**Kick-off: fan-assisted heater for switch cabinets**

Panel builders who fit outdoor and unheated cabinets lose relays and drives to condensation. They want a small fan-assisted heater that keeps a cabinet above the dew point, switched by their own thermostat or hygrostat. We plan 20,000 a year.

**Supply and output**
- 230 V, 50 Hz; 400 W within 10 %, fan included.
- No more than 2 A at any time, switch-on included.

**Fitting**
- Hangs upright on a 35 × 7.5 mm EN 60715 rail with 1 mm lips, low in the cabinet. It goes on and comes off without tools, with 60 N by hand at most.
- Room: 120 mm along the rail, 95 mm in front of it, 250 mm high. The panel builder leaves 50 mm free above and below.
- Mass up to 1.5 kg. A 100 N pull at its top must not take it off the rail.

**Connection**
- Earth, neutral, live and two spare positions, for 0.5 to 2.5 mm² wire, without tools and with 30 N by hand at most. A 2.5 mm² wire must stand a 50 N pull.

**Safety and surroundings**
- IP20: no live part within a finger's reach.
- Class I: earth path at most 0.1 ohm; 1,500 V test between live parts and earth.
- Outer faces at most 85 °C in normal running.
- If the air stops, the heater must make itself safe, even if one safety device then fails.
- The cabinet sees −40 to +70 °C.

**Cost**
- 35 euros at the factory gate, assembled and tested.

We have our own moulding shop, press shop, toolroom, assembly lines and electrical test bay. Outside suppliers cover castings, extrusions, machining, springs, rubber, sheet metal, plating, cables, motors, heating elements and electronics.

# The design

## What 400 W and 95 mm ask for

An 80 mm AC fan takes 13 W, which leaves 387 W for the element: 230² / 387 = 137 ohm hot. The fan gives 48 m³/h in free air. If the channels halve that, the air warms by 387 / (0.0067 m³/s × 1.2 × 1,005) = 48 K. A 120 mm fan doesn't fit in 95 mm.

The hardest load on the mounting is the 100 N pull at the top. It acts 133 mm above the rail's lower edge, so the upper lip carries 100 × 133 / 35 = 380 N.

## A straight stack, with the terminals at the side

From below come grille, fan, wiring room and heat sink. Above the heat, the fan's motor would sit in air 48 K warmer, so it goes below.

The terminals and their buttons stand 22 mm out. Towards the door, they would make the heater 107 mm deep. They therefore face along the rail, where 120 mm is allowed. The price is that a neighbour on that side must leave room for a thumb.

## Making 400 W without a current surge

| Choice | Options | Decision |
|---|---|---|
| Heat source | PTC stones; open coil; wire on mica | PTC stones surge when cold, against the 2 A limit. An open coil puts live wire in the air stream. Wire on mica starts at 1.80 A, fan included. |
| Heat sink | die cast; extruded | At 1° draft, a 160 mm deep casting thickens each fin by 5.6 mm. An extrusion keeps 2 mm fins and needs a cheaper tool. |
| Element's seat | fixed slot; sprung wall | A fixed slot needs play. The sprung wall closes it. |
| Field terminals | screws; push buttons | Screws need a tool. |

The winding is 73 turns of 0.25 mm nichrome, about 6 m at 22 ohm/m, or 132 ohm cold. It lies on a 1 mm notched mica card between two 0.5 mm mica covers, 2.5 mm thick in all. In the slot, the covers reach at least 4.5 mm past the live strips.

## Closing the air gap around the element

Over its winding, the element gives off 387 W / (2 × 39 × 139 mm²) = 3.6 W/cm². At that rate, 0.1 mm of air costs about 100 K, so play isn't acceptable.

The aluminium is therefore two profiles. The heat sink holds the fixed spine and most of the shell. The pressure profile holds the opposite wall, three fins and the panel towards the door. Before its springs are in, the slot stands 1.4 mm wider than the element, which slides in freely.

Two corrugated strips, 9 × 0.5 mm, are then driven in behind the wall's flanges. Each is flattened by 1.4 mm. Its six inner spans give 12EIδ/L³ = 37 N each, and the two softer end spans add about 9 N each, which makes about 240 N. Together they press with 480 N / (56 × 160 mm²) = 0.05 MPa.

## When the fan stops

A 150 °C thermostat and a 187 °C one-shot fuse sit in a closed pocket of the spine, in heat-conducting silicone. Both are in series with the element only, so the fan keeps its supply. If the thermostat's contact welds, the fuse remains. Their splices lie under the terminal cover, where no field terminal can bypass them.

## A jacket over the hot shell

The shell is also a cooling surface, which saves parts but makes it hot: an estimated 80 to 105 °C on average and up to 20 K more on the door panel, against 85 °C allowed. A jacket therefore covers its front and sides, 4 to 6 mm away. Air enters the gap above the base and leaves through the grille on top. Four 13 mm screws hold the jacket in the same ports of the heat sink that take the long screws from below.

The gap passes about 7 W/m²K and the jacket's outside sheds about 10, so the jacket stands 7 / 17 = 0.41 of the way from the cabinet's air to the shell. The shell then gives off about 12 W instead of 20. Those 8 W are 2% of the element's heat and warm the spine from 125 to about 127 °C, 23 K below the thermostat's trip. In air of 20 °C, the jacket reaches 20 + 0.41 × 107 = 64 °C in front of the door panel, and the grille 20 + 48 = 68 °C.

## Five poles from one set of parts

Each pole holds a brass contact, a steel leaf spring and a button. The button moves 2.9 mm and lifts the leaf off the wire's path. The leaf meets the wire at an angle, so a pull wedges it tighter. Spring and wire both bear on the contact, so no plastic carries the contact force. Five identical poles at 10 mm pitch need one set of tools. A ledge on the base takes the pull on the wires.

## Holding on to the rail

An extruded clip hooks over the rail's upper lip. A wire spring stands on the rail's edge and lifts the heater, which draws a lower lip up behind the rail. Pushing down 1.3 mm frees it. At an estimated 17 N/mm, the spring lifts with 32 N against 14 N of weight and reaches 54 N at release, so the hand adds about 40 N. Steel and aluminium keep their stiffness from −40 to +70 °C better than a plastic latch.

## Materials and processes at 20,000 a year

| Pieces | Material | Process, and what it asks |
|---|---|---|
| Heat sink, pressure profile | 6063-T6 | extruded, sawn, drilled; even walls |
| Rail clip | 6063-T6 | extruded, sawn, drilled; one section |
| Base, terminal cover | PA6-GF30 V0 | moulded with slides; draft |
| Spacer frame, spine cap, jacket | PPS-GF40, as they touch the hot profiles | moulded without slides; draft |
| Poles, end plate | PA6 V0, which bears tight studs | moulded |
| Buttons | PBT-GF30 V0 | moulded |
| Contacts | brass C260, tinned | stamped |
| Pressure and clamp springs | stainless 301 | sheared from strip, formed |
| Clip spring | stainless 301 | wire forming |
| Card, covers | mica | steel-rule die |
| Winding; its end strips | nichrome; nickel | wound on the card; stamped |
| Labels | polyester film | steel-rule die |

Fan, thermostat, fuse, rivets, washers, nut and screws are bought.

## Order of assembly

1. Wind the card, weld the wire's ends to the strips, lay on the covers and set the rivets.
2. Slide the pressure profile, with its earth screw, into the heat sink. Add the element, drive in both springs and press on the cap.
3. Fit thermostat, fuse and earth screw, then spacer frame, fan and base. Four 70 mm screws clamp the stack and reach 12.5 mm into the heat sink.
4. Load and stack the poles, seat the block, plug in the leads and snap on the cover.
5. Lower the jacket over the heat sink and screw it down. Screw on the clip with its spring, test, and add the labels.

## Check against the brief

- **Power:** met at nominal resistance, 230² / 136.5 + 13 = 401 W. A resistance 9% off either way keeps it within 360 to 440 W.
- **Current:** met at 230 V and nominal resistance, 1.80 A at switch-on. Mains 10% high make it 1.98 A, and a wire 2% low in resistance then breaks the 2 A limit. More turns or a closer wire tolerance have to be worked out.
- **Room:** met so far. 111.5 mm along the rail over the buttons, 89 mm in front of it, 232 mm high; to be checked again with the longer button stroke.
- **Mass:** 1.46 kg by volume, of which the jacket and its screws take 107 g. Leads and silicone add some 20 g; to be weighed.
- **Rail, by hand:** about 40 N; the spring's rate is to be tested. The lower slot suits 1 mm lips; a 1.5 mm lip enters only part of the way.
- **100 N at the top:** to be tested. The clip's hook sees about 140 MPa, and its single screw 100 × 140 / 24.6 = 570 N.
- **Terminals:** five poles, no tools. Push (estimated 22 N) is to be tested. The 50 N wire pull is missed on present estimates: it needs a friction of 0.6 to 0.8 at the leaf's edge, which is its weak point, and dry steel on copper gives about 0.5. The leaf must meet the wire more squarely. It then opens less for the same travel, so the button needs a longer stroke, to be worked out with the angle and the push.
- **Finger's reach:** met. The slots of the base's grille are at most 4 mm wide, and the bare leads lie 160 mm down the air channels. The rest of IP20 is met too: a 12.5 mm ball would drop into open channels, but the grille over them leaves gaps of 10.5 mm. Its drag on the air is to be tested.
- **Earth path and 1,500 V:** to be tested. Heat sink, pressure profile and fan each have their own earth lead.
- **Outer faces at 85 °C:** not shown yet. At 35 °C in the cabinet, the jacket reaches an estimated 64 + 15 = 79 °C and the grille 68 + 15 = 83 °C, but those last 2 K rest on a guessed airflow, which has to be measured with the grille on. Missed in hotter cabinets: there a switch that senses the cabinet's air must stop the heat, and its place and setting have to be worked out. The back stays bare, as the rail runs close behind it, and at up to an estimated 105 °C even in air of 20 °C, it misses the limit: it needs a cover, or the buyer must say whether the limit applies there. A type test must settle the rating.
- **Air stops:** two cut-outs in series; trip temperatures to be tested.
- **−40 to +70 °C:** to be tested. From 20 + 23 = 43 °C in the cabinet, the thermostat would cycle, so the switch for hot cabinets must act below that.
- **35 euros:** not costed. Extruded profiles, a standard fan, identical poles, and a cap and cover without screws serve it; the jacket with its grille and four screws works against it.

One more trade-off: 0.3 mm of tolerance in the spring gap changes the clamping force by a fifth.

## A slipping wire and a hot cabinet

The model below still lacks the squarer leaf and the switch for hot cabinets. Both hold up the heater's release, as do the hot back and the current at high mains.

design.py (build123d, millimetres) builds the pieces and their assembly, and ends with product, the parts list, where each made piece names the folder of its shop programs. Its other words: bodies: what moves as one, the first standing still; joins: how the copies of a body hold; joints: a tree, each at 0 in the pose drawn; stops: copies that meet at the end of a range; springs: their two ends; order: each copy with the way it comes from, and how far; show: about six seconds of the product at work; stands: false if it is held, hung or bolted down; mounted: what a wall, door or bench holds; in_place: wound, tied or threaded where it sits; yearly: how many are made in a year; spec: the ratings, loads, sizes and flows of such a product; tools: tool points with their payload; harnesses: wires and cables with their ends, holds and runs, cut to length. Part 1 of 2:

FILE: design.py
"""Fan-assisted enclosure heater, 230 V, 400 W, for a 35 mm rail."""
from functools import cache
from math import cos, dist, radians, sin, tan

from build123d import *


DRAFT = 0.5  # the mouldings' upright walls lean by this
PLAY = 0.2  # of moulded fits
CUT = Mode.SUBTRACT

# Base and grille; heights on the base and the cover count from the base's underside
BASE, BASE_H, BASE_R, BASE_WALL, FLOOR = 85, 65, 2, 1.3, 2.5
DOME, DOME_R = 3, 40
HUB_R, RING_PITCH, RINGS, SPOKES, BAR = 5, 6, 6, 8, 2
HEAD_BORE = 8.4
FAN_SEAT, HEAD_SEAT, SCREW_HOLE = 5.5, 3.5, 4.5
NOTCH, NOTCH_Z = 16.5, 46
SNAP_Y, SNAP_Z, SNAP_W, SNAP_H = 6, 34, 2, 10.5
ARM_T, BARB = 0.8, 0.45
RIB, LEDGE = 1.5, 3

# Standard 80 mm fan, and the frame that keeps the wiring room over it
FAN, FAN_H, FAN_PITCH, FAN_HOLE, FAN_FLANGE, FAN_BORE, FAN_HUB, FAN_STRUT = 80, 38, 71.5, 4.3, 4.5, 76, 45, 4
FAN_EARTH = (-26.5, -33.3)
FRAME_H, FRAME_WALL, SILL, TIE_X, FRAME_ARM_Y = 17.5, 2, 4, 4.5, 3

# Heat sink, and the pressure profile (left panel, three fins, pressure wall) that two springs press on the element
SINK, SINK_H, SINK_R, WALL, SPINE, FIN, FIN_RIB = 80, 160, 3, 2.3, 3.2, 2, 1.8
GROOVES, GROOVE_W, GROOVE_D, FRONT_PITCH, SIDE_PITCH = 9, 4.6, 0.6, 8, 8.6
PORT, PORT_R, PORT_GAP = 3.1, 3.4, 1.7
PORT_X, PORT_Y, CORE, BOSS_R, TAPPED = 3.1, 33, 3.3, 4, 12  # the spine's closed ports, at the core size of M4
SINK_FIN_Y, SINK_RIB_X = 27.5, (12, 20, 28)
PRESS_FIN_Y, PRESS_RIB_X, PRESS_RIB_Y, PRESS_KNEE, RIB_L = 25, -26.5, (8.5, 17), -28, 4.3
SEAM_Y, SEAM_W, ROOT_Y = 27.2, 0.5, 27.5
PRESS_EARTH = (-18, -PRESS_FIN_Y - FIN / 2, 7)
WAVE_T, WAVE_W, WAVE_R, WAVE_L, WAVES, WAVE_PRELOAD = 0.5, 9, 10, 20, 8, 1.4  # corrugated spring of 240 N
CROOK_L, CROOK_R, CROOK_Z = 3.2, 2, 0.7  # its crook hangs on the flange's end
WAVE_H = SPINE - FIN_RIB - WAVE_T
POCKET_L, POCKET_W = 7.8, 7.7  # room for both cut-outs
CHANNEL, CHANNEL_X, TOOTH, TOOTH_PITCH, PILOT = 2.8, 28.5, 0.3, 1.4, 3.3
SEAT_X, SEAT_RIB_Y = 39.2, 11  # seat of the rail clip
CAP_L, CAP_W, CAP_T, CAP_WINDOWS = 79, 11, 2.5, (29.7, 36.3)
CAP_PEG, CAP_PEG_L = 3.5, 8  # over its six corners, which crush in the port

# Jacket over the hot shell, with a grille on top; its heights count from the heat sink's top, its widths are those at its foot
JACKET, JACKET_BACK, JACKET_WALL, JACKET_R, JACKET_DROP, JACKET_TOP, JACKET_SEAT = 94, 39.5, 1.3, 5, 150, 8, 2.5
GAP_L, GAP_W, GRILLE_T, GRILLE_X = 25, 10.5, 3, -3.5  # gaps that stop a 12.5 mm ball

# Element: 73 turns of 0.25 mm NiCr 80/20, which with the fan take 400 W and 1.8 A; its heights count from the heat sink's foot
MICA_W, CARD_T, COVER_T, WIRE, TURNS, WIND_PITCH = 56, 1, 0.5, 0.25, 73, 1.9
COIL_W, COIL_Y, COIL_Z, NOTCH_D = 39, -3.25, 8, 1.2  # across the notches' roots
LEG, LEG_Y, SKIRT, EAR, RIVET_AT = 12.5, 13.5, 4.5, 4, (18.5, -8)
STRIP_W, STRIP_Y, STRIP_TAIL = 2.5, 22.25, 8
EYE_L, EYE_W, EYE_Y, EYE_Z, LAP = 12, 4, 18, (1.5, 154), 9
RIVET, RIVET_HOLE = 2.5, 3.1  # the mica's holes stay clear of the shank
SLOT = CARD_T + 2 * WIRE + 2 * COVER_T
THERMOSTAT, FUSE = (3.8, 7.2, 20), (3.5, 7.2, 9)

# Terminal cover and labels
BOX_W, BOX_D, BOX_Z, BOX_WALL = 76, 19, 4, 1.8
WINDOW_W, WINDOW_H, ENTRY_W, ENTRY_Y = 9, 11, 50, (3.5, 15.5)
WIRING_LABEL, WIRING_LABEL_Z, RECESS = (51.5, 15.5), 34.5, 0.3
RATING_LABEL, RATING_LABEL_Z, LABEL_T = (54, 30), 48.5, 0.1

# Terminal; depths count forward from the base's front face, heights from the entry face
POLES, PITCH, POLE_Z = 5, 10, 6
POLE_X, POLE_D, POLE_H, POLE_WALL, POLE_FLOOR = -4.5, 16, 24, 1, 4
LEAF_SEAT, DECK, WIRE_STOP, CEILING = 3, 5.6, 17, 22.5  # levels of the pole's pocket
STUD, STUD_HOLE, STUD_L, STUDS, PLATE_T = 1.6, 1.5, 2, ((8.8, 2.9), (13.5, 22.1)), 1  # only a stud's six corners are tight
BORE, FUNNEL, FUNNEL_L, CORE_HOLE, CORE_HOLE_Y = 2.7, 4.4, 3.9, 2.4, 7  # for 0.5 to 2.5 mm2 to IEC 60999-1, stripped 10 to 12 mm
LEAF_T, LEAF_W, LEAF_R, LEAF_BACK, LEAN, HEEL, BITE, LEAF_PRELOAD = 0.3, 5.4, 1.2, 14.6, 10, 50, 55, 6
CONTACT_T, CONTACT_R, NECK, YOKE = 0.8, 0.7, 3, 2.5
TAB, TAB_L, TAB_PITCH, DETENT, DETENT_AT = 4.8, 7, 7.4, 1.4, 3.3  # quick-connect tabs 4.8 x 0.8 to IEC 61210
BUTTON, BUTTON_Z, BUTTON_OUT, BLOCK_W, BLOCK_H, BLOCK_OUT = 7, 7.5, 22, 4.5, 6, 20.4
STEM, STEM_TOP, LUG_R, LUG_Y, STROKE = 1.5, 12.3, 0.5, 10.65, 2.9
BOW = LEAF_R + LEAF_T
BOW_Y, BOW_Z = POLE_WALL + CONTACT_T + BOW, LEAF_SEAT + BOW
POLE_FRONT = POLE_D - POLE_WALL
CLAMP_Y, STEP_Y = POLE_FRONT - CONTACT_T, (POLE_D + NECK) / 2
ENTRY_AT = CLAMP_Y - BORE / 2 - 0.1
TAB_X, TAB_Z = POLE_FLOOR - CONTACT_T / 2, POLE_H + 0.3 + YOKE
LEAF_L = (CLAMP_Y - BOW_Y - BOW * cos(radians(BITE))) / sin(radians(BITE))
KNEE_OFF = BOW + LEAF_BACK * sin(radians(LEAN)) - (BOW + LEAF_R) * cos(radians(LEAN))  # the knee's centre, from the contact's rear wall
HEEL_L = (KNEE_OFF + LEAF_R * cos(radians(HEEL))) / sin(radians(HEEL))
LUG_Z = BOW_Z + (LUG_Y - BOW_Y) / tan(radians(BITE)) - (BOW + LUG_R) / sin(radians(BITE))

# Clip for an EN 60715 top-hat rail 35 x 7.5; its heights count from the rail's middle
RAIL, CLIP_W, CLIP_T, CLIP_DROP = 35.2, 41, 3, 110
HOOK_T, HOOK_SLOT, HOOK_MOUTH, HOOK_REACH, HOOK_ROOF = 2.5, 1.9, 1.7, 2.2, 31  # its tip meets the rail's trough after 2 mm, and so saves the spring
CATCH_SLOT, CATCH_MOUTH, CATCH_REACH, CATCH_OUT, STAKE, STAKE_D = 1.1, 1.7, 1.3, 4, 2.6, 0.9
SPRING_D, SPRING_R, SPRING_PRELOAD, HUMP, HUMP_ANGLE, ARM_ANGLE, TOE_ANGLE = 1.8, 3.6, 2.1, 1.5, 90, 35, 10
SHOULDER_Y = 4 * SPRING_R * sin(radians(HUMP_ANGLE)) + 2 * HUMP * cos(radians(HUMP_ANGLE))
SPRING_ARM = (HOOK_ROOF - SPRING_D - RAIL / 2 - 2 * SPRING_R * (1 - cos(radians(ARM_ANGLE)))) / sin(radians(ARM_ANGLE))

# Places in the product
FRONT = -BASE / 2
FAN_TOP = DOME + FAN_SEAT + FAN_H
SINK_Z = FAN_TOP + FRAME_H
TOP = SINK_Z + SINK_H
CLIP_Z = TOP + CAP_T - CLIP_DROP
POCKET_X = SLOT / 2 + SPINE
POLE_XS = [(k - (POLES - 1) / 2) * PITCH for k in range(POLES)]
LUG_T, WASHER_T = 0.8, 0.5  # ring lug and serrated washer under an earth screw


def span(u0, u1, v0, v1, mode=Mode.ADD):
    """A rectangle from u0 to u1 and v0 to v1 in the open sketch."""
    with Locations(((u0 + u1) / 2, (v0 + v1) / 2)):
        Rectangle(abs(u1 - u0), abs(v1 - v0), mode=mode)


def outline(*points, mode=Mode.ADD):
    """A polygon in the open sketch, whichever way round its points run."""
    turn = sum(a[0] * b[1] - a[1] * b[0] for a, b in zip(points, points[1:] + points[:1]))
    Polygon(*(points if turn > 0 else points[::-1]), align=None, mode=mode)


def flute(u, v, turn):
    """A shallow groove at u, v in a face that looks along +v, turned by turn."""
    with Locations(Location((u, v), turn)):
        outline((-GROOVE_W / 2, 0), (GROOVE_D - GROOVE_W / 2, -GROOVE_D), (GROOVE_W / 2 - GROOVE_D, -GROOVE_D), (GROOVE_W / 2, 0), mode=CUT)


def soften(section, radius):
    """Rounds the corners of an extruded section wherever the radius has room."""
    spots = []
    for wire in section.wires():
        edges = wire.order_edges()
        for a, b in zip(edges, edges[1:] + edges[:1]):
            bend = (a % 1).get_angle(b % 0)
            if bend > 10 and min(a.length, b.length) > 2.2 * radius * tan(radians(bend / 2)):
                spots.append(tuple(a @ 1))
    fillet([v for v in section.vertices() if any(dist(tuple(v), p) < 0.001 for p in spots)], radius)


@cache
def profile_sections():
    """The pressure profile's section, and the heat sink's."""
    half, inner = SINK / 2, SINK / 2 - WALL
    spine, edge, nose = SLOT / 2 + SPINE, PRESS_FIN_Y + FIN / 2, SEAM_Y - SEAM_W / 2
    with BuildSketch() as section:
        RectangleRounded(SINK, SINK, SINK_R)
        Rectangle(2 * inner, 2 * inner, mode=CUT)
        # pressure wall, its fins and ribs
        span(-spine, -SLOT / 2, 0, ROOT_Y)
        outline((-spine, edge - FIN), (PRESS_KNEE, edge - FIN), (-inner, nose - FIN), (-inner, nose), (PRESS_KNEE, edge), (-13, edge), (-11.5, ROOT_Y), (-spine, ROOT_Y))
        span(-inner, -spine, 0, FIN / 2)
        for y in PRESS_RIB_Y:
            span(-spine - RIB_L - 0.7, -spine, y - FIN_RIB / 2, y + FIN_RIB / 2)
        span(PRESS_RIB_X - FIN / 2, PRESS_RIB_X + FIN / 2, 0, FIN / 2 + RIB_L)
        span(PRESS_RIB_X - FIN / 2, PRESS_RIB_X + FIN / 2, edge - FIN - RIB_L, edge - FIN)
        # the wall's flange and the heat sink's lip, with the spring's room between them
        span(-SLOT / 2 - FIN_RIB, -SLOT / 2, 0, inner - SEAM_W)
        span(-spine - FIN_RIB, -spine, ROOT_Y + SEAM_W, inner)
        # spine, with a stop for the element's edge and a closed port
        span(SLOT / 2, spine, 0, inner)
        span(PORT_X - BOSS_R, PORT_X + BOSS_R, MICA_W / 2 + PLAY, inner)
        with Locations((PORT_X, PORT_Y)):
            Circle(CORE / 2, mode=CUT)
        # fins, their ribs and the pocket for the cut-outs
        span(spine, inner, SINK_FIN_Y - FIN / 2, SINK_FIN_Y + FIN / 2)
        span(spine, CHANNEL_X, 0, FIN / 2)
        for x in SINK_RIB_X:
            span(x - FIN_RIB / 2, x + FIN_RIB / 2, SINK_FIN_Y - FIN / 2 - RIB_L, SINK_FIN_Y)
        span(spine, spine + POCKET_L + FIN_RIB, 0, POCKET_W / 2 + FIN_RIB)
        span(spine, spine + POCKET_L, 0, POCKET_W / 2, CUT)
        # seat of the rail clip, between two ridges that keep it from turning
        span(SEAT_X - WALL, inner, 0, SINK_FIN_Y)
        span(SEAT_X - TOOTH, half, 0, CLIP_W / 2 + PLAY, CUT)
        span(inner, SEAT_X, SEAT_RIB_Y - 1, SEAT_RIB_Y + 1)
        # serrated screw channel
        cheek = CHANNEL / 2 + TOOTH + FIN_RIB
        outline((CHANNEL_X - cheek, 0), (SEAT_X, 0), (SEAT_X, cheek), (CHANNEL_X, cheek))
        teeth = [(CHANNEL_X + 1.6 + k * TOOTH_PITCH / 2, CHANNEL / 2 + k % 2 * TOOTH) for k in range(14)]
        outline((CHANNEL_X, 0), *teeth, (half, teeth[-1][1]), (half, 0), mode=CUT)
        # screw ports, open to one side
        for x, way in ((FAN_PITCH / 2, 225), (-FAN_PITCH / 2, 315)):
            with Locations(Location((x, FAN_PITCH / 2), way)):
                Circle(PORT_R)
                Circle(PORT / 2, mode=CUT)
                span(0, PORT_R + 0.1, -PORT_GAP / 2, PORT_GAP / 2, CUT)
        # grooves, inside as well on the left, and the seam that parts the two profiles
        for k in range(GROOVES):
            flute((k - GROOVES // 2) * FRONT_PITCH, half, 0)
        for k in (1.5, 2.5, 3.5):
            flute(-k * FRONT_PITCH, inner, 180)
        for k in range(5):
            flute(-half, k * SIDE_PITCH, 90)
        span(-half, -inner, nose, nose + SEAM_W, CUT)
        for k in (3, 4):
            flute(half, k * SIDE_PITCH, -90)
        span(-half, half, -half, 0, CUT)
        mirror(about=Plane.XZ)
        soften(section, 0.4)
    return section.faces().sort_by(SortBy.AREA)


def make_heat_sink():
    with BuildPart() as sink:
        extrude(profile_sections()[1], SINK_H, dir=(0, 0, 1))
        with Locations(Plane((SEAT_X, 0, CLIP_Z - SINK_Z), z_dir=(1, 0, 0))):  # pilot that places the clip's screw
            Hole(PILOT / 2, 9)
        with Locations(Plane((PORT_X, -PORT_Y, 0), z_dir=(0, 0, -1))):  # M4 for the earth screw
            Hole(2, TAPPED)
    return sink.part


def make_pressure_profile():
    with BuildPart() as profile:
        extrude(profile_sections()[0], SINK_H, dir=(0, 0, 1))
        with Locations(Plane(PRESS_EARTH, z_dir=(0, -1, 0))):  # for its own earth screw
            Hole(SCREW_HOLE / 2, FIN)
    return profile.part


def make_pressure_spring():
    """As it sits; free, its waves stand WAVE_PRELOAD higher."""
    with BuildPart() as spring:
        with BuildSketch(Plane.XZ):
            with BuildLine():
                crests = [(k % 2 * WAVE_H, k * WAVE_L) for k in range(WAVES + 1)]
                FilletPolyline(*crests, (CROOK_L, WAVES * WAVE_L), radius=[r + WAVE_T / 2 for r in [WAVE_R] * (WAVES - 1) + [CROOK_R]])
            trace(line_width=WAVE_T)
        extrude(amount=WAVE_W / 2, both=True)
    return spring.part


def make_spine_cap():
    with BuildPart() as cap:
        with BuildSketch():
            RectangleRounded(CAP_W, CAP_L, 2)
        extrude(amount=CAP_T, taper=2)
        fillet(cap.edges().group_by(Axis.Z)[-1], 0.5)
        with BuildSketch(Plane.XY.offset(CAP_T)):
            Rectangle(CAP_W - 2.4, 49)
        extrude(amount=-RECESS, mode=CUT)
        with BuildSketch():
            with Locations([(0, side * y) for y in CAP_WINDOWS for side in (-1, 1)]):
                Rectangle(2, 2)
        extrude(amount=CAP_T, taper=-2, mode=CUT)
        with BuildSketch():  # room for the pressure springs' crooks
            for y in (-PORT_Y, PORT_Y):
                span(PLAY - POCKET_X, 0, y - WAVE_W / 2 - PLAY, y + WAVE_W / 2 + PLAY)
        extrude(amount=CROOK_Z + WAVE_T / 2 + PLAY, mode=CUT)
        with BuildSketch():  # pegs in the spine's ports
            with Locations((PORT_X, PORT_Y), (PORT_X, -PORT_Y)):
                RegularPolygon(CAP_PEG / 2, 6)
        extrude(amount=-CAP_PEG_L)
        chamfer(cap.edges().group_by(Axis.Z)[0], 0.5)
    return cap.part


def make_jacket():
    """Open below and at the back, so that air rises between it and the shell."""
    foot, half, inner = Plane.XY.offset(-JACKET_DROP), JACKET / 2, JACKET / 2 - JACKET_WALL
    with BuildPart() as jacket:
        with BuildSketch(foot) as outer:
            span(-half, JACKET_BACK, -half, half)
            fillet(outer.vertices().group_by(Axis.X)[0], JACKET_R)
        extrude(amount=JACKET_DROP + JACKET_TOP, taper=DRAFT)
        with BuildSketch(foot) as room:
            span(-inner, half, -inner, inner)
            fillet(room.vertices().group_by(Axis.X)[0], JACKET_R - JACKET_WALL)
        extrude(amount=JACKET_DROP + JACKET_TOP - GRILLE_T, taper=DRAFT, mode=CUT)
        with BuildSketch(Plane.XY.offset(JACKET_TOP - GRILLE_T)):  # grille, closed at the corners
            with Locations((GRILLE_X, 0)):
                with GridLocations(GAP_L + BAR, GAP_W + BAR, 3, 7):
                    Rectangle(GAP_L, GAP_W)
            with GridLocations(76, 76, 2, 2):
                Rectangle(13, 13, mode=CUT)
        extrude(amount=GRILLE_T, taper=1, mode=CUT)
        with BuildSketch():  # bosses that stand on the heat sink, round the sunk screw heads
            with GridLocations(FAN_PITCH, FAN_PITCH, 2, 2):
                Circle(HEAD_BORE / 2 + RIB)
        extrude(amount=JACKET_TOP, taper=-1)
        with Locations((0, 0, JACKET_TOP)):
            with GridLocations(FAN_PITCH, FAN_PITCH, 2, 2):
                CounterBoreHole(SCREW_HOLE / 2, HEAD_BORE / 2, JACKET_TOP - JACKET_SEAT, JACKET_TOP)
    return jacket.part


def mica_blank():
    """The outline that card and covers share, on two legs for the rivets."""
    with BuildSketch() as blank:
        span(-MICA_W / 2, MICA_W / 2, -LEG, SINK_H)
        span(-LEG_Y, LEG_Y, -LEG, -SKIRT, CUT)
        fillet(blank.vertices(), 1)
        with Locations(RIVET_AT, (-RIVET_AT[0], RIVET_AT[1])):
            Circle(RIVET_HOLE / 2, mode=CUT)
    return blank.sketch


def notches():
    """Where the wire crosses the card's edges, right and left in turn."""
    return [(COIL_Y + (-1) ** k * COIL_W / 2, COIL_Z + k * WIND_PITCH / 2) for k in range(2 * TURNS)]


def make_mica_card():
    with BuildPart() as card:
        with BuildSketch():
            add(mica_blank())
            span(MICA_W / 2 - EAR, MICA_W / 2 + EAR, -LEG, 0)  # ear that stops at the heat sink's foot
            for side, roots in ((1, notches()[::2]), (-1, notches()[1::2])):
                teeth = [(y + side * out, z + up) for y, z in roots for out, up in ((NOTCH_D, -0.6), (0, -0.3), (0, 0.3), (NOTCH_D, 0.6))]
                outline((side * MICA_W / 2, teeth[0][1]), *teeth, (side * MICA_W / 2, teeth[-1][1]), mode=CUT)
            with Locations((-EYE_Y, EYE_Z[0]), (EYE_Y, EYE_Z[1])):  # eyes that anchor the wire's ends, and let the electrode in
                SlotOverall(EYE_L, EYE_W, mode=CUT)
        extrude(amount=CARD_T)
    return card.part


def make_mica_cover():
    with BuildPart() as cover:
        extrude(mica_blank(), COVER_T)
    return cover.part


def winding_path():
    """Out of the lower eye, round the card from notch to notch, and into the upper eye; each end laps on a strip."""
    face, bend = (CARD_T + WIRE) / 2, 1.5 * WIRE
    eye = EYE_Y - EYE_L / 2 + bend
    turns = [((-1) ** k * x, y + (-1) ** k * bend, z) for k, (y, z) in enumerate(notches()) for x in (-face, face)]
    low, high = ([(-face, side * eye, z), (face - WIRE, side * eye, z), (face - WIRE, side * (eye + LAP), z)] for side, z in zip((-1, 1), EYE_Z))
    with BuildLine() as path:
        FilletPolyline(*low[::-1], *turns, *high, radius=bend)
    return path.wire()


def make_wire(path, d):
    with BuildPart() as wire:
        with BuildSketch(Plane(path @ 0, z_dir=path % 0)):
            Circle(d / 2)
        sweep(path=path)
    return wire.part


def make_heating_winding():
    return make_wire(winding_path(), WIRE)


def strip_face(side):
    """What lies on the card's face: a pad under the rivet, a tail for the lead, and a finger up to the eye and across it."""
    (y, z), eye = RIVET_AT, EYE_Z[side > 0]
    with BuildSketch() as face:
        span(side * (LEG_Y + 1), side * (STRIP_Y + STRIP_W / 2), -LEG, z + 3)
        span(side * (STRIP_Y - STRIP_W / 2), side * (STRIP_Y + STRIP_W / 2), z, eye)
        span(side * (EYE_Y - EYE_L / 2 + 1), side * (STRIP_Y + STRIP_W / 2), eye - STRIP_W / 2, eye + STRIP_W / 2)
        span(side * STRIP_TAIL, side * y, z - 1.5, z + 1.5)
        fillet(face.vertices().filter_by_position(Axis.Y, 1 - LEG, SINK_H), 0.5)
        with Locations((side * y, z)):
            Circle(RIVET / 2 + 0.05, mode=CUT)
    return face.sketch


def make_strip(side):
    """The pad is folded round the card's leg, so that it can't turn on its rivet."""
    y, z = RIVET_AT
    with BuildPart() as strip:
        with BuildSketch(Plane.YZ.offset(side * (LEG_Y + 1))):
            with Locations((-LEG, -CARD_T / 2)):
                Circle(CARD_T / 2 + WIRE)
                Circle(CARD_T / 2, mode=CUT)
            span(-LEG, 0, -CARD_T - WIRE, WIRE, CUT)
            span(-LEG, z + 3, -CARD_T - WIRE, -CARD_T)
        extrude(amount=side * (STRIP_Y + STRIP_W / 2 - LEG_Y - 1))
        with Locations((side * y, z)):
            Hole(RIVET / 2 + 0.05)
        extrude(strip_face(side), WIRE)
    return strip.part


def make_element_strip():
    return make_strip(-1)


def make_return_strip():
    return make_strip(1)


def dome(z):
    """The grille's bulge under height z."""
    with BuildPart() as bulge:
        with BuildSketch(Plane.XZ):
            with BuildLine():
                TangentArc((0, z - DOME), (DOME_R, z), tangent=(1, 0))
                Polyline((DOME_R, z), (0, z), (0, z - DOME))
            make_face()
        revolve()
    return bulge.part


def make_base():
    face = Plane.XZ.offset(-FRONT)
    wall = BOX_W / 2 - BOX_WALL
    arm = wall - PLAY / 2
    cradle, roof = (POLES * PITCH + PLATE_T) / 2 + PLAY, POLE_Z + POLE_H + PLAY
    with BuildPart() as base:
        Box(BASE, BASE, BASE_H, align=(Align.CENTER, Align.CENTER, Align.MIN))
        draft(base.faces().filter_by(Axis.Z, reverse=True).sort_by(Axis.Y)[1:], Plane.XY.offset(BASE_H), -DRAFT)
        fillet([e for e in base.edges() if 1 < e.center().Z < BASE_H - 1], BASE_R)
        with BuildSketch(Plane.XY.offset(BASE_H)):
            RectangleRounded(BASE - 2 * BASE_WALL, BASE - 2 * BASE_WALL, 1)
        extrude(amount=FLOOR - BASE_H, taper=1.5 * DRAFT, mode=CUT)
        # domed grille of rings and spokes
        add(dome(0))
        add(dome(FLOOR), mode=CUT)
        with BuildSketch(Plane.XY.offset(-DOME)):
            for k in reversed(range(RINGS + 1)):
                Circle(HUB_R + (k + 1) * RING_PITCH - BAR - 0.6 * (k == RINGS))
                Circle(HUB_R + k * RING_PITCH, mode=CUT)
            with PolarLocations(BASE / 2, SPOKES):
                Rectangle(BASE, BAR, mode=CUT)
            with PolarLocations(BASE - 3, 4):
                Rectangle(BASE, 36, mode=CUT)
        extrude(amount=DOME + FLOOR, mode=CUT)
        # corner seats of the fan, over the sunk screw heads
        with BuildSketch(Plane.XY.offset(FAN_SEAT)):
            with GridLocations(FAN_PITCH, FAN_PITCH, 2, 2):
                Circle(HEAD_BORE / 2 + RIB)
        extrude(amount=FLOOR - FAN_SEAT, taper=-1)
        with Locations(Plane.YX):
            with GridLocations(FAN_PITCH, FAN_PITCH, 2, 2):
                CounterBoreHole(SCREW_HOLE / 2, HEAD_BORE / 2, HEAD_SEAT, FAN_SEAT)
        with BuildSketch(face):
            span(-NOTCH / 2, NOTCH / 2, NOTCH_Z, BASE_H)
        extrude(amount=-2 * BASE_WALL, mode=CUT)
        # cradle of the terminal block and guides of the cover
        with BuildSketch(face):
            for x in POLE_XS:
                span(x - 4, x + 1, roof, roof + RIB)
            for side in (-1, 1):
                span(side * cradle, side * (cradle + RIB), POLE_Z + 4, roof - 4)
                span(side * 28, side * 33, POLE_Z, POLE_Z + RIB)
                span(side * 20, side * 30, BASE_H - BOX_WALL - PLAY - RIB, BASE_H - BOX_WALL - PLAY)
        extrude(amount=5, taper=DRAFT)
        with BuildSketch(face):  # ledge that takes a pull on the field wires
            span(-ENTRY_W / 2, ENTRY_W / 2, POLE_Z, POLE_Z + RIB)
        extrude(amount=LEDGE - PLAY, taper=DRAFT)
        # snap arms
        for side in (-1, 1):
            with BuildSketch(face):
                span(side * (arm - ARM_T), side * arm, SNAP_Z - SNAP_H / 2 + PLAY, SNAP_Z + SNAP_H / 2 - PLAY)
            extrude(amount=SNAP_Y + SNAP_W, taper=DRAFT)
            with BuildSketch(Plane((0, FRONT - SNAP_Y - PLAY, SNAP_Z))):
                outline((side * (arm - 0.5), 0), (side * (wall + BARB), 0), (side * (wall + BARB), -0.3), (side * (arm - 0.1), PLAY - SNAP_W), (side * (arm - 0.5), PLAY - SNAP_W))
            extrude(amount=SNAP_H / 2 - 2 * PLAY, both=True)
    return base.part


def make_spacer_frame():
    inner = FAN / 2 - FRAME_WALL
    with BuildPart() as frame:
        with BuildSketch():
            RectangleRounded(FAN, FAN, SINK_R)
        extrude(amount=FRAME_H, taper=DRAFT)
        with BuildSketch() as room:
            Rectangle(2 * inner, 2 * inner)
            with GridLocations(FAN_PITCH, FAN_PITCH, 2, 2):
                Rectangle(8, 8, mode=CUT)
            span(-inner, POCKET_X + POCKET_L + FIN_RIB, FRAME_ARM_Y - 1, FRAME_ARM_Y + 1, CUT)  # arm under pressure profile, element and cut-outs
            fillet(room.vertices(), 0.8)
            with GridLocations(FAN_PITCH, FAN_PITCH, 2, 2):
                Circle(SCREW_HOLE / 2)
        extrude(amount=FRAME_H, taper=-DRAFT, mode=CUT)
        with BuildSketch(Plane.XZ):
            span(-SLOT, SLOT, FRAME_H - SKIRT, FRAME_H)
        extrude(amount=-2 * FRAME_ARM_Y, mode=CUT)
        # gate for the wires, with a tongue for their tie
        with BuildSketch(Plane.XZ.offset(inner - 1)):
            outline((-NOTCH / 2, SILL), (NOTCH / 2, SILL), (NOTCH / 2 + 0.5, FRAME_H), (-NOTCH / 2 - 0.5, FRAME_H))
        extrude(amount=2 * FRAME_WALL, mode=CUT)
        with BuildSketch(Plane.XY.offset(SILL)):
            span(TIE_X - 2.5, TIE_X + 2.5, -inner - 1, -inner + 7)
        extrude(amount=-FRAME_WALL)
    return frame.part


def make_terminal_cover():
    middle, height = (BOX_Z + BASE_H) / 2, BASE_H - BOX_Z
    front = Plane.XZ.offset(BOX_D)
    with BuildPart() as cover:
        with BuildSketch(Plane.XZ):
            with Locations((0, middle)):
                RectangleRounded(BOX_W, height, 1)
        extrude(amount=BOX_D, taper=DRAFT)
        fillet(cover.edges().group_by(Axis.Y)[0], 0.6)
        with BuildSketch(Plane.XZ):
            with Locations((0, middle)):
                RectangleRounded(BOX_W - 2 * BOX_WALL, height - 2 * BOX_WALL, 0.6)
        extrude(amount=BOX_D - BOX_WALL, taper=DRAFT, mode=CUT)
        fillet(cover.edges(Select.LAST).group_by(Axis.Y)[0], 0.4)
        with BuildSketch(Plane.XZ):  # tongue that closes the base's notch
            span(PLAY - NOTCH / 2, NOTCH / 2 - PLAY, BASE_H - BOX_WALL, BASE_H)
        extrude(amount=SINK / 2 + 2 * PLAY - BASE / 2)
        # button windows, in a frame that keeps the poles in
        with BuildSketch(Plane.XZ.offset(POLE_D + PLAY / 2)):
            for low, high in ((BUTTON_Z - WINDOW_H / 2 - 1.2, BUTTON_Z + WINDOW_H / 2), (POLE_H - 3, POLE_H - 1.8)):
                span(-ENTRY_W / 2 - 0.7, ENTRY_W / 2 + 0.7, POLE_Z + low, POLE_Z + high)
        extrude(amount=BOX_D - BOX_WALL - POLE_D - PLAY / 2)
        with BuildSketch(front):
            with Locations([(x, POLE_Z + BUTTON_Z) for x in POLE_XS]):
                Rectangle(WINDOW_W, WINDOW_H)
        extrude(amount=POLE_D - BOX_D, mode=CUT)
        with BuildSketch(front):
            with Locations((0, WIRING_LABEL_Z)):
                RectangleRounded(WIRING_LABEL[0] + 0.8, WIRING_LABEL[1] + 0.8, 1.2)
        extrude(amount=-RECESS, mode=CUT)
        with BuildSketch(Plane.XY.offset(BOX_Z)):  # window for the field wires
            span(-ENTRY_W / 2, ENTRY_W / 2, -ENTRY_Y[0], -ENTRY_Y[1])
        extrude(amount=POLE_Z - BOX_Z, mode=CUT)
        with BuildSketch(Plane.YZ):  # snap slots
            span(-SNAP_Y, -SNAP_Y - SNAP_W, SNAP_Z - SNAP_H / 2, SNAP_Z + SNAP_H / 2)
        extrude(amount=BOX_W, both=True, mode=CUT)
    return cover.part


def studs(x):
    """Studs from x on, for the next pole's holes."""
    with BuildSketch(Plane.YZ.offset(x)) as pegs:
        with Locations([(-d, z) for d, z in STUDS]):
            RegularPolygon(STUD / 2, 6)
    return pegs.sketch


def make_terminal_pole():
    rim, floor = Plane.YZ.offset(POLE_X), Plane.YZ.offset(POLE_FLOOR)
    with BuildPart() as pole:
        with BuildSketch(rim):
            span(0, -POLE_D, 0, POLE_H)
        extrude(amount=PITCH, taper=DRAFT)
        with BuildSketch(floor):  # pocket, with a ramp under the leaf, a stop for the wire and a slot for the contact's neck
            outline((-POLE_WALL, LEAF_SEAT), (-5.6, LEAF_SEAT), (-9, DECK), (-POLE_FRONT, DECK), (-POLE_FRONT, WIRE_STOP),
                    (-STEP_Y, WIRE_STOP), (-STEP_Y, CEILING), (-POLE_WALL, CEILING))
            span(-STEP_Y, NECK - STEP_Y, CEILING, POLE_H)
            span(-STEP_Y - 1.2, -POLE_FRONT, WIRE_STOP + 1.2, POLE_H - 3.6)
            span(0, -LEDGE, 0, RIB)  # rebate for the base's ledge
        extrude(amount=POLE_X - POLE_FLOOR, taper=-DRAFT, mode=CUT)
        with BuildSketch(floor):
            span(0, -LEDGE, 0, RIB)
        extrude(amount=PITCH, mode=CUT)
        with BuildSketch(floor):  # post in the spring's bow
            with Locations((-BOW_Y, BOW_Z)):
                Circle(LEAF_R - 0.05)
        extrude(amount=-LEAF_W / 2 - POLE_FLOOR, taper=DRAFT)
        with BuildSketch(rim):  # passage of the button's blade
            span(1 - POLE_FRONT, -POLE_D, DECK, WIRE_STOP)
        extrude(amount=STEM + 2 * PLAY - 0.1, mode=CUT)
        with BuildSketch(rim):
            with Locations([(-d, z) for d, z in STUDS]):
                Circle(STUD_HOLE / 2)
        extrude(amount=STUD_L + 1, mode=CUT)
        with BuildSketch(Plane.YZ.offset(POLE_X + PITCH)):  # groove between the poles' entry faces
            span(-ENTRY_Y[0], -POLE_D, 0, 1.5)
        extrude(amount=-1.8, mode=CUT)
        with Locations(Plane((0, -ENTRY_AT, 0), z_dir=(0, 0, -1))):  # entry: a socket for the insulation, and a funnel
            Hole(FUNNEL / 2, FUNNEL_L)
            with Locations((0, 0, -FUNNEL_L)):
                CounterSinkHole(BORE / 2, FUNNEL / 2, DECK - FUNNEL_L + 0.2, 60)
        with Locations(Plane((0, -CORE_HOLE_Y, 0), z_dir=(0, 0, -1))):  # the second opening is blind, and cores the thick end
            Hole(CORE_HOLE / 2, 2.4)
        extrude(studs(POLE_X + PITCH), STUD_L)
    return pole.part


def make_end_plate():
    with BuildPart() as plate:
        with BuildSketch(Plane.YZ):
            span(0, -POLE_D, 0, POLE_H)
            span(0, -LEDGE, 0, RIB, CUT)
        extrude(amount=-PLATE_T)
        extrude(studs(0), STUD_L)
    return plate.part


def make_push_button():
    middle, stem = Plane.YZ, Plane.YZ.offset(POLE_X + PLAY)
    shoulder, low, high = POLE_D + STROKE, BUTTON_Z - BLOCK_H / 2, BUTTON_Z + BLOCK_H / 2
    foot, rear = DECK + 0.05, POLE_WALL + STROKE + 0.3
    with BuildPart() as button:
        with BuildSketch(middle):  # head
            span(-BUTTON_OUT, 1 - BUTTON_OUT, BUTTON_Z - BUTTON / 2, BUTTON_Z + BUTTON / 2)
        extrude(amount=BUTTON / 2, both=True, taper=DRAFT)
        with BuildSketch(Plane.XZ) as head:
            with Locations((0, BUTTON_Z)):
                Rectangle(BUTTON - 0.2, BUTTON - 0.2)
            chamfer(head.vertices(), 1.2)
            fillet(head.vertices(), 1)
        extrude(amount=BUTTON_OUT, mode=Mode.INTERSECT)
        with BuildSketch(middle):  # neck
            span(0.5 - BUTTON_OUT, 0.5 - BLOCK_OUT, BUTTON_Z - 1.5, BUTTON_Z + 1.5)
        extrude(amount=1.5, both=True)
        with BuildSketch(middle.offset(-BLOCK_W / 2)):  # block, which meets the pole at the end of the stroke
            span(-BLOCK_OUT, -shoulder, low, high)
        extrude(amount=BLOCK_W, taper=DRAFT)
        with BuildSketch(Plane.XY.offset(high)):
            span(-1.1, 1.1, 0.45 - BLOCK_OUT, -shoulder - 0.45)
        extrude(amount=-0.8, mode=CUT)
        with BuildSketch(stem):
            span(-shoulder - STEM, -shoulder, foot, high)
        extrude(amount=-BLOCK_W / 2 - POLE_X - PLAY)
        with BuildSketch(stem):  # stem; its blade walls the wire's side all through the stroke, and its shoulder keeps it in
            span(-shoulder, -POLE_FRONT, foot, STEM_TOP)
            span(PLAY - CLAMP_Y - STROKE, -rear, foot, WIRE_STOP - 0.1)
            span(-STEP_Y - 0.05, -rear, foot, WIRE_STOP + 2.5)
        extrude(amount=STEM)
        with BuildSketch(stem.offset(STEM)) as lug:  # lug that slides on the deck, behind the wire, and lifts the leaf
            nose, top, front = LUG_Y - LUG_R * tan(radians(30)), LUG_Z + LUG_R, ENTRY_AT - BORE / 2
            outline(((top - foot) * tan(radians(30)) - nose, foot), (-nose, top), (-front, top), (-front, foot))
            fillet(lug.vertices().group_by(Axis.Y)[-1].sort_by(Axis.X)[-1], LUG_R)
        extrude(amount=LEAF_W, taper=DRAFT)
    return button.part


def make_clamp_spring():
    """A straight leaf that wedges the wire, and a back leg that stands off on its heel and flexes with it."""
    mid = LEAF_R + LEAF_T / 2
    with BuildPart() as spring:
        with BuildSketch(Plane.YZ):
            with BuildLine():
                root = Vector(0, -mid).rotate(Axis.Z, BITE - 90)
                leaf = PolarLine(root, LEAF_L, 90 + BITE)
                bow = JernArc(root, -(leaf % 0), mid, 180 - BITE + LEAN)
                back = PolarLine(bow @ 1, LEAF_BACK, direction=bow % 1)
                knee = JernArc(back @ 1, back % 1, mid, -LEAN - HEEL)
                PolarLine(knee @ 1, HEEL_L, direction=knee % 1)
            trace(line_width=LEAF_T)
        extrude(amount=LEAF_W / 2, both=True)
    return spring.part


def make_contact():
    """A channel that takes both the spring's back and the wire, under a yoke with two tabs."""
    t, wide, deep = CONTACT_T, POLE_FRONT - POLE_WALL, LEAF_W / 2 + POLE_FLOOR
    with BuildPart() as contact:
        with BuildSketch(Plane.XY.offset(DECK + 0.1)) as section:
            span(-deep, 0, -wide / 2, wide / 2)
            fillet(section.vertices().group_by(Axis.X)[-1], CONTACT_R + t)
            with Locations((-t - wide, 0)):
                RectangleRounded(2 * wide, wide - 2 * t, CONTACT_R, mode=CUT)
        extrude(amount=CEILING - DECK - PLAY)
        with BuildSketch(Plane.YZ):
            span(-NECK / 2, -wide, WIRE_STOP - 0.1, CEILING)
        extrude(amount=-deep, mode=CUT)
        with BuildSketch(Plane.XY.offset(DECK + 0.1)):  # tongue behind the spring's bow
            span(-deep, -t - CONTACT_R - 0.5, wide / 2 - t, wide / 2)
        extrude(amount=LEAF_SEAT - DECK)
        with BuildSketch(Plane.YZ) as tabs:
            with Locations((0, TAB_Z + TAB_L / 2)):
                with GridLocations(TAB_PITCH, 0, 2, 1):
                    Rectangle(TAB, TAB_L)
                    with Locations((0, TAB_L / 2 - DETENT_AT)):
                        Circle(DETENT / 2, mode=CUT)
            chamfer(tabs.vertices().group_by(Axis.Y)[-1], 0.8)
            span(-(TAB_PITCH + TAB) / 2, (TAB_PITCH + TAB) / 2, TAB_Z - YOKE, TAB_Z)
            span(-NECK / 2, NECK / 2, WIRE_STOP, TAB_Z)
        extrude(amount=-t)
    return contact.part


def make_label(size):
    with BuildPart() as label:
        with BuildSketch():
            RectangleRounded(*size, 1)
        extrude(amount=LABEL_T)
    return label.part


def make_rating_label():
    return make_label(RATING_LABEL)


def make_wiring_label():
    return make_label(WIRING_LABEL)


def clip_section():
    low, mouth, hook, tip = -RAIL / 2, CLIP_T + CATCH_MOUTH, CLIP_T + HOOK_SLOT, RAIL / 2 - HOOK_REACH
    with BuildSketch() as section:
        span(0, CLIP_T, low - 7, HOOK_ROOF + 2.5)
        span(0, hook + HOOK_T, tip, HOOK_ROOF + 2.5)
        outline((CLIP_T, tip), (CLIP_T + HOOK_MOUTH, tip), (CLIP_T + HOOK_MOUTH, RAIL / 2 - 0.5), (hook, RAIL / 2), (hook, HOOK_ROOF), (CLIP_T, HOOK_ROOF), mode=CUT)
        outline((CLIP_T, low), (CLIP_T + CATCH_SLOT, low), (mouth, low + CATCH_REACH), (mouth + 0.8, low + CATCH_REACH),
                (CLIP_T + CATCH_OUT, low - 1), (CLIP_T + CATCH_OUT, low - 4), (CLIP_T, low - 3))
        soften(section, 0.3)
    return section.face()


def make_rail_clip(staked=True):
    with BuildPart() as clip:
        extrude(Plane.XZ * clip_section(), CLIP_W / 2, both=True)
        with Locations(Plane.YZ):
            Hole(SCREW_HOLE / 2)
        if staked:  # a slug pushed in under each of the spring's shoulders, which leaves its middle free to sag
            for x, mode in ((CLIP_T + HOOK_SLOT, Mode.ADD), (CLIP_T + HOOK_SLOT + HOOK_T, CUT)):
                with Locations([Location((x - STAKE_D / 2, y, HOOK_ROOF - SPRING_D - STAKE / 2), (0, 90, 0)) for y in (-SHOULDER_Y, SHOULDER_Y)]):
                    Cylinder(STAKE / 2, STAKE_D, mode=mode)
    return clip.part


def clip_spring_path():
    """The wire's middle line, its two shoulders under the hook's roof and its feet on the rail's edge; free, the feet stand SPRING_PRELOAD lower."""
    with BuildLine() as path:
        top = Vector(0, HOOK_ROOF - SPRING_D / 2)
        edge = CenterArc(top - (0, SPRING_R), SPRING_R, 90 + HUMP_ANGLE, -2 * HUMP_ANGLE)
        for length, turn in ((HUMP, 2 * HUMP_ANGLE), (HUMP, -HUMP_ANGLE - ARM_ANGLE), (SPRING_ARM, ARM_ANGLE + TOE_ANGLE)):
            edge = PolarLine(edge @ 1, length, direction=edge % 1)
            edge = JernArc(edge @ 1, edge % 1, SPRING_R, turn)
        PolarLine(edge @ 1, 1, direction=edge % 1)
        mirror(path.edges()[1:], Plane.YZ)
    return Plane.YZ * path.wire()


def make_clip_spring():
    return make_wire(clip_spring_path(), SPRING_D)


def make_fan_frame():
    """The outlet face, with the struts, lies on z = 0."""
    with BuildPart() as frame:
        with BuildSketch(Plane.XY, Plane.XY.offset(FAN_FLANGE - FAN_H)):
            RectangleRounded(FAN, FAN, 3.6)
        extrude(amount=-FAN_FLANGE)
        with Locations((0, 0, -FAN_H / 2)):
            Cylinder(FAN / 2 - 0.2, FAN_H)
        Hole(FAN_BORE / 2)
        with BuildSketch():
            Circle(FAN_HUB / 2)
            with PolarLocations((FAN_BORE + FAN_HUB) / 4, 3):
                Rectangle((FAN_BORE - FAN_HUB) / 2 + 2, 4.8)
        extrude(amount=-FAN_STRUT)
        with GridLocations(FAN_PITCH, FAN_PITCH, 2, 2):
            Hole(FAN_HOLE / 2)
        with Locations(FAN_EARTH):
            Hole(2, FAN_FLANGE)
    return frame.part


def make_fan_rotor():
    high, low, tip = -FAN_STRUT - 0.4, 0.5 - FAN_H, FAN_BORE / 2 - 1
    with BuildPart() as blade:
        for r, lean in ((FAN_HUB / 2 - 3, 48), (tip + 2, 32)):
            chord = (high - low - 3) / sin(radians(lean)) / 2 * 0.9
            with BuildSketch(Plane((r, 0, (low + high) / 2), (0, cos(radians(lean)), -sin(radians(lean))), (1, 0, 0))):
                with BuildLine():
                    ThreePointArc((-chord, 0), (0, -chord * 0.14 - 1), (chord, 0))
                    ThreePointArc((chord, 0), (0, -chord * 0.14), (-chord, 0))
                make_face()
        loft()
        with Locations((0, 0, (low + high) / 2)):
            Cylinder(tip, high - low, mode=Mode.INTERSECT)
    with BuildPart() as rotor:
        with Locations((0, 0, (low + high) / 2)):
            Cylinder(FAN_HUB / 2, high - low)
        fillet(rotor.edges().group_by(Axis.Z)[0], 1.8)
        with PolarLocations(0, 5):
            add(blade.part)
    return rotor.part


def make_cut_out(size):
    with BuildPart() as case:
        Box(*size, align=(Align.MIN, Align.CENTER, Align.MIN))
        fillet(case.edges().filter_by(Axis.Z), 0.8)
    return case.part


def make_screw(d, length, head, high, point):
    """A pan head screw with a cross recess; the shank points to -z."""
    with BuildPart() as screw:
        with BuildSketch(Plane.XZ) as section:
            outline((0, high), (head / 2, high), (head / 2, 0), (d / 2, 0), (d / 2, point - length), (max(d / 2 - point / 2, 0.4), -length), (0, -length))
            fillet(section.vertices().group_by(Axis.Y)[-1].sort_by(Axis.X)[-1], high / 2)
        revolve()
        with BuildSketch(Plane.XY.offset(high)):
            Rectangle(d, d / 4)
            Rectangle(d / 4, d)
        extrude(amount=-0.6 * high, taper=8, mode=CUT)
    return screw.part


def make_washer(outer, bore):
    with BuildPart() as washer:
        with BuildSketch():
            Circle(outer / 2)
            Circle(bore / 2, mode=CUT)
        extrude(amount=WASHER_T)
    return washer.part


def make_nut():
    with BuildPart() as nut:
        with BuildSketch():
            RegularPolygon(3.5, 6, major_radius=False)
            Circle(2, mode=CUT)
        extrude(amount=3.2)
    return nut.part


def make_rivet():
    """A tubular rivet as bought; its flange bears on z = 0."""
    with BuildPart() as rivet:
        with BuildSketch(Plane.XZ):
            span(RIVET / 2 - 0.3, RIVET / 2, -5, 0)
            span(RIVET / 2 - 0.3, 2, 0, 0.3)
        revolve()
    return rivet.part

if __name__ == "__main__":
    on_base, on_sink, on_clip = Pos(0, 0, DOME), Pos(0, 0, SINK_Z), Pos(SEAT_X, 0, CLIP_Z)
    upward = Rot(180, 0, 0)
    faces = [on_sink * Rot(0, 0, turn) * Location(Plane.YZ) for turn in (0, 180)]
    poles = [Pos(x, FRONT, DOME + POLE_Z) for x in POLE_XS]
    pole, button, leaf, contact = make_terminal_pole(), make_push_button(), make_clamp_spring(), make_contact()
    rivets = [faces[0] * Pos(side * RIVET_AT[0], RIVET_AT[1], 0) for side in (-1, 1)]
    stud = on_sink * Pos(*PRESS_EARTH) * Rot(90, 0, 0)
    mica_cover, rivet, rivet_washer, washer = make_mica_cover(), make_rivet(), make_washer(6, 2.7), make_washer(8, 4.3)
    wave, long_screw, earth_screw = make_pressure_spring(), make_screw(3.9, 70, 7.4, 3.2, 3.1), make_screw(4, 10, 8, 3.1, 0.5)
    jacket_screw = make_screw(3.9, 13, 7.4, 3.2, 3.1)
    assembly = Compound(children=[
        on_base * make_base(),  # Base-1
        Pos(0, 0, FAN_TOP) * make_fan_frame(),  # Fan frame-1
        Pos(0, 0, FAN_TOP) * make_fan_rotor(),  # Fan rotor-1
        Pos(0, 0, FAN_TOP) * make_spacer_frame(),  # Spacer frame-1
        on_sink * make_heat_sink(),  # Heat sink-1
        on_sink * make_pressure_profile(),  # Pressure profile-1
        *[on_sink * Pos(WAVE_T / 2 - POCKET_X, side * PORT_Y, SINK_H + CROOK_Z - WAVES * WAVE_L) * wave for side in (-1, 1)],  # Pressure spring
        Pos(0, 0, TOP) * make_spine_cap(),  # Spine cap-1
        Pos(0, 0, TOP) * make_jacket(),  # Jacket-1
        *[Pos(0, 0, TOP + JACKET_SEAT) * at * jacket_screw for at in GridLocations(FAN_PITCH, FAN_PITCH, 2, 2)],  # Jacket screw
        faces[0] * Pos(0, 0, -CARD_T / 2) * make_mica_card(),  # Mica card-1
        on_sink * make_heating_winding(),  # Heating winding-1
        faces[0] * Pos(0, 0, CARD_T / 2) * make_element_strip(),  # Element strip-1
        faces[0] * Pos(0, 0, CARD_T / 2) * make_return_strip(),  # Return strip-1
        *[face * Pos(0, 0, CARD_T / 2 + WIRE) * mica_cover for face in faces],  # Mica cover
        *[at * Pos(0, 0, z) * rivet_washer for z in (SLOT / 2, -SLOT / 2 - WASHER_T) for at in rivets],  # Rivet washer
        *[at * Pos(0, 0, SLOT / 2 + WASHER_T) * rivet for at in rivets],  # Rivet
        on_sink * Pos(POCKET_X, 0, 0) * make_cut_out(THERMOSTAT),  # Thermostat-1
        on_sink * Pos(POCKET_X + POCKET_L - FUSE[0], 0, 0) * make_cut_out(FUSE),  # Thermal fuse-1
        Pos(PORT_X, -PORT_Y, SINK_Z) * upward * washer,  # Serrated washer-1
        Pos(PORT_X, -PORT_Y, SINK_Z - WASHER_T - LUG_T) * upward * earth_screw,  # Earth screw-1
        Pos(*FAN_EARTH, FAN_TOP) * washer,  # Serrated washer-2
        Pos(*FAN_EARTH, FAN_TOP + WASHER_T + LUG_T) * make_screw(4, 6, 8, 3.1, 0.5),  # Fan earth screw-1
        stud * washer,  # Serrated washer-3
        stud * Pos(0, 0, WASHER_T + LUG_T) * earth_screw,  # Earth screw-2
        stud * Pos(0, 0, -FIN) * upward * make_nut(),  # Earth nut-1
        *[Pos(0, 0, DOME + HEAD_SEAT) * at * upward * long_screw for at in GridLocations(FAN_PITCH, FAN_PITCH, 2, 2)],  # Long screw
        *[at * pole for at in poles],  # Terminal pole
        poles[0] * Pos(POLE_X, 0, 0) * make_end_plate(),  # End plate-1
        *[at * Pos(POLE_FLOOR, -POLE_D / 2, 0) * contact for at in poles],  # Contact
        *[at * Pos(0, -BOW_Y, BOW_Z) * leaf for at in poles],  # Clamp spring
        *[at * button for at in poles],  # Push button
        Pos(0, FRONT, DOME) * make_terminal_cover(),  # Terminal cover-1
        Pos(0, FRONT - BOX_D + RECESS, DOME + WIRING_LABEL_Z) * Rot(90, 0, 0) * make_wiring_label(),  # Wiring label-1
        Pos(-BASE / 2, 0, DOME + BASE_H) * Rot(0, 0, -90) * Rot(90 + DRAFT, 0, 0) * Pos(0, RATING_LABEL_Z - BASE_H, 0) * make_rating_label(),  # Rating label-1
        on_clip * make_rail_clip(),  # Rail clip-1
        on_clip * Pos(CLIP_T + SPRING_D / 2, 0, 0) * make_clip_spring(),  # Clip spring-1
        on_clip * Pos(CLIP_T, 0, 0) * Rot(0, 90, 0) * make_screw(4.2, 13, 8, 3.5, 3.4),  # Clip screw-1
    ])


def copies(name, count):
    return [f"{name}-{k + 1}" for k in range(count)]


def made(folder, material, finish, **more):
    return {"folder": folder, "material": material, "finish": finish, **more}


def put(names, way, travel):
    return {"put": names if isinstance(names, list) else [names], "from": way, "travel": travel}


def pole_steps(n):
    """A pole is pressed on the one before, and loaded from its open side."""
    return [put(f"{name}-{n}", LEFT, 12) for name in ("Terminal pole", "Contact", "Clamp spring", "Push button")]


LEFT, RIGHT, AHEAD, BACK, UP, DOWN = [-1, 0, 0], [1, 0, 0], [0, -1, 0], [0, 1, 0], [0, 0, 1], [0, 0, -1]
NUMBERS = range(1, POLES + 1)
ENTRY_Z = DOME + POLE_Z
FAN_NAME = "AC fan 80 x 80 x 38, 230 V 13 W, 48 m3/h, impedance protected, M4 earth thread, with leads"
TAB_TOP = ENTRY_Z + TAB_Z + TAB_L
GATE = [TIE_X, -FAN / 2 + 5.5, FAN_TOP + SILL + 2.8]
TAIL_Z = SINK_Z + RIVET_AT[1]


def tab(n, side):
    """A pole's rear (1) or front (-1) tab."""
    return {"on": f"Contact-{n}", "by": "spade 4.8", "at": [POLE_XS[n - 1] + TAB_X, FRONT - POLE_D / 2 + side * TAB_PITCH / 2, TAB_TOP - 5], "out": UP, "row": BACK, "after": "@terminal"}


def leads(on, at, out, row):
    return {"on": on, "by": "lead", "at": at, "out": out, "row": row, "pitch": 3}


def tail(strip, side):
    return {"on": strip, "by": "weld", "at": [(CARD_T + WIRE) / 2, side * (STRIP_TAIL + 1.5), TAIL_Z], "out": RIGHT, "after": "Rivet-1"}


def splice(depth):
    return {"by": "splice", "at": [24, FRONT - depth, GATE[2]], "along": LEFT, "after": "@terminal"}


def ring(screw, at, out, row):
    return {"on": screw, "by": "ring M4", "at": at, "out": out, "row": row, "after": screw}


# The poles are earth, N, L and two spare ones, which are dead. Thermostat, fuse and element are chained by two
# insulated crimp splices under the cover, out of the fitter's reach; the fan has receptacles of its own.
heater = {
    "name": "Heater", "after": "Thermal fuse-1",
    "ends": {"n": tab(2, 1), "l": tab(3, 1), "s1": splice(5), "s2": splice(12), "front": tail("Element strip-1", -1), "rear": tail("Return strip-1", 1),
             "stat": leads("Thermostat-1", [POCKET_X + THERMOSTAT[0] / 2, -0.5, SINK_Z], DOWN, BACK),
             "fuse": leads("Thermal fuse-1", [POCKET_X + POCKET_L - FUSE[0] / 2, -0.5, SINK_Z], DOWN, BACK)},
    "holds": {"tie": {"tie": "Spacer frame-1", "at": GATE, "along": BACK, "after": "Spacer frame-1"},
              "fork": {"at": [9, -22, GATE[2]], "along": [0.4, 0.9, 0]}},
    "runs": [["n", 25, "tie"], ["l", 22, "tie"], ["s1", 30, "tie"], ["s2", 34, "tie"],
             *[{"via": via, "cover": "white sleeve"} for via in (["tie", 13.5, "fork"], ["fork", 17, "front"], ["fork", 48, [18, 3, TAIL_Z], "rear"],
                                                                 ["fork", 29, "stat"], ["fork", 29, "fuse"])]],
    "wires": [[net, a, b, f"0.5 mm2 PTFE {colour}", 1.75] for net, a, b, colour in (
        ("L", "l.1", "stat.1", "brown"), ("T1", "stat.2", "s1.1", "white"), ("T1", "s1.1", "fuse.1", "white"),
        ("T2", "fuse.2", "s2.1", "red"), ("T2", "s2.1", "rear.1", "red"), ("N", "front.1", "n.1", "blue"))],
}
fan = {
    "name": "Fan", "after": "@terminal",
    "ends": {"n": tab(2, -1), "l": tab(3, -1), "fan": leads("Fan frame-1", [23, -33, FAN_TOP], [-0.6, 0, 0.8], BACK)},
    "holds": {"fork": {"at": [0, FRONT - 4, GATE[2] + 5], "along": BACK}},
    "runs": [["n", 15, "fork"], ["l", 14, "fork"], ["fork", 40, [3, -36, GATE[2] + 4.5], "fan"]],
    "wires": [["L", "l.1", "fan.1", "0.5 mm2 PTFE black", 0.08], ["N", "fan.2", "n.1", "0.5 mm2 PTFE black", 0.08]],
}
earth = {
    "name": "Earth", "after": "@terminal",
    "ends": {"pe": tab(1, -1), "sink": ring("Earth screw-1", [PORT_X, -PORT_Y, SINK_Z - WASHER_T], [-0.3, -0.95, 0], DOWN),
             "press": ring("Earth screw-2", [PRESS_EARTH[0], PRESS_EARTH[1] - WASHER_T, SINK_Z + PRESS_EARTH[2]], DOWN, AHEAD)},
    "holds": {"fork": {"at": [POLE_XS[0] + TAB_X, FRONT - (POLE_D + TAB_PITCH) / 2, TAB_TOP + 10], "along": UP}},
    "runs": [["pe", 3, "fork"], ["fork", 26, "sink"], ["fork", 45, [-5, FRONT, GATE[2] + 4], "press"]],
    "wires": [["PE", "pe.1", end, "0.75 mm2 PTFE green-yellow"] for end in ("sink.1", "press.1")],
}
fan_earth = {
    "name": "Fan earth", "after": "@terminal",
    "ends": {"pe": tab(1, 1), "fan": ring("Fan earth screw-1", [*FAN_EARTH, FAN_TOP + WASHER_T], RIGHT, UP)},
    "runs": [["pe", 37, [-5, FRONT, GATE[2]], "fan"]],
    "wires": [["PE", "pe.1", "fan.1", "0.75 mm2 PTFE green-yellow"]],
}

product = {
    "name": "Fan-assisted enclosure heater 230 V 400 W",
    "yearly": 20000,
    "pieces": {
        "Base": made("base", "PA6-GF30 V0", "#242220 plastic"),
        "Spacer frame": made("spacer_frame", "PPS-GF40", "black plastic"),
        "Terminal cover": made("terminal_cover", "PA6-GF30 V0", "#242220 plastic"),
        "Heat sink": made("heat_sink", "aluminium 6063-T6", "aluminium"),
        "Pressure profile": made("pressure_profile", "aluminium 6063-T6", "aluminium"),
        "Pressure spring": made("pressure_spring", "stainless spring steel 301", "stainless steel", flexible=True),
        "Spine cap": made("spine_cap", "PPS-GF40", "black plastic"),
        "Jacket": made("jacket", "PPS-GF40", "black plastic"),
        "Mica card": made("mica_card", "mica sheet", "mica sheet"),
        "Mica cover": made("mica_cover", "mica sheet", "mica sheet"),
        "Heating winding": made("heating_winding", "nichrome", "nichrome"),
        "Element strip": made("element_strip", "nickel alloy 200", "nickel"),
        "Return strip": made("return_strip", "nickel alloy 200", "nickel"),
        "Terminal pole": made("terminal_pole", "PA6 V0", "#d8d4be plastic"),
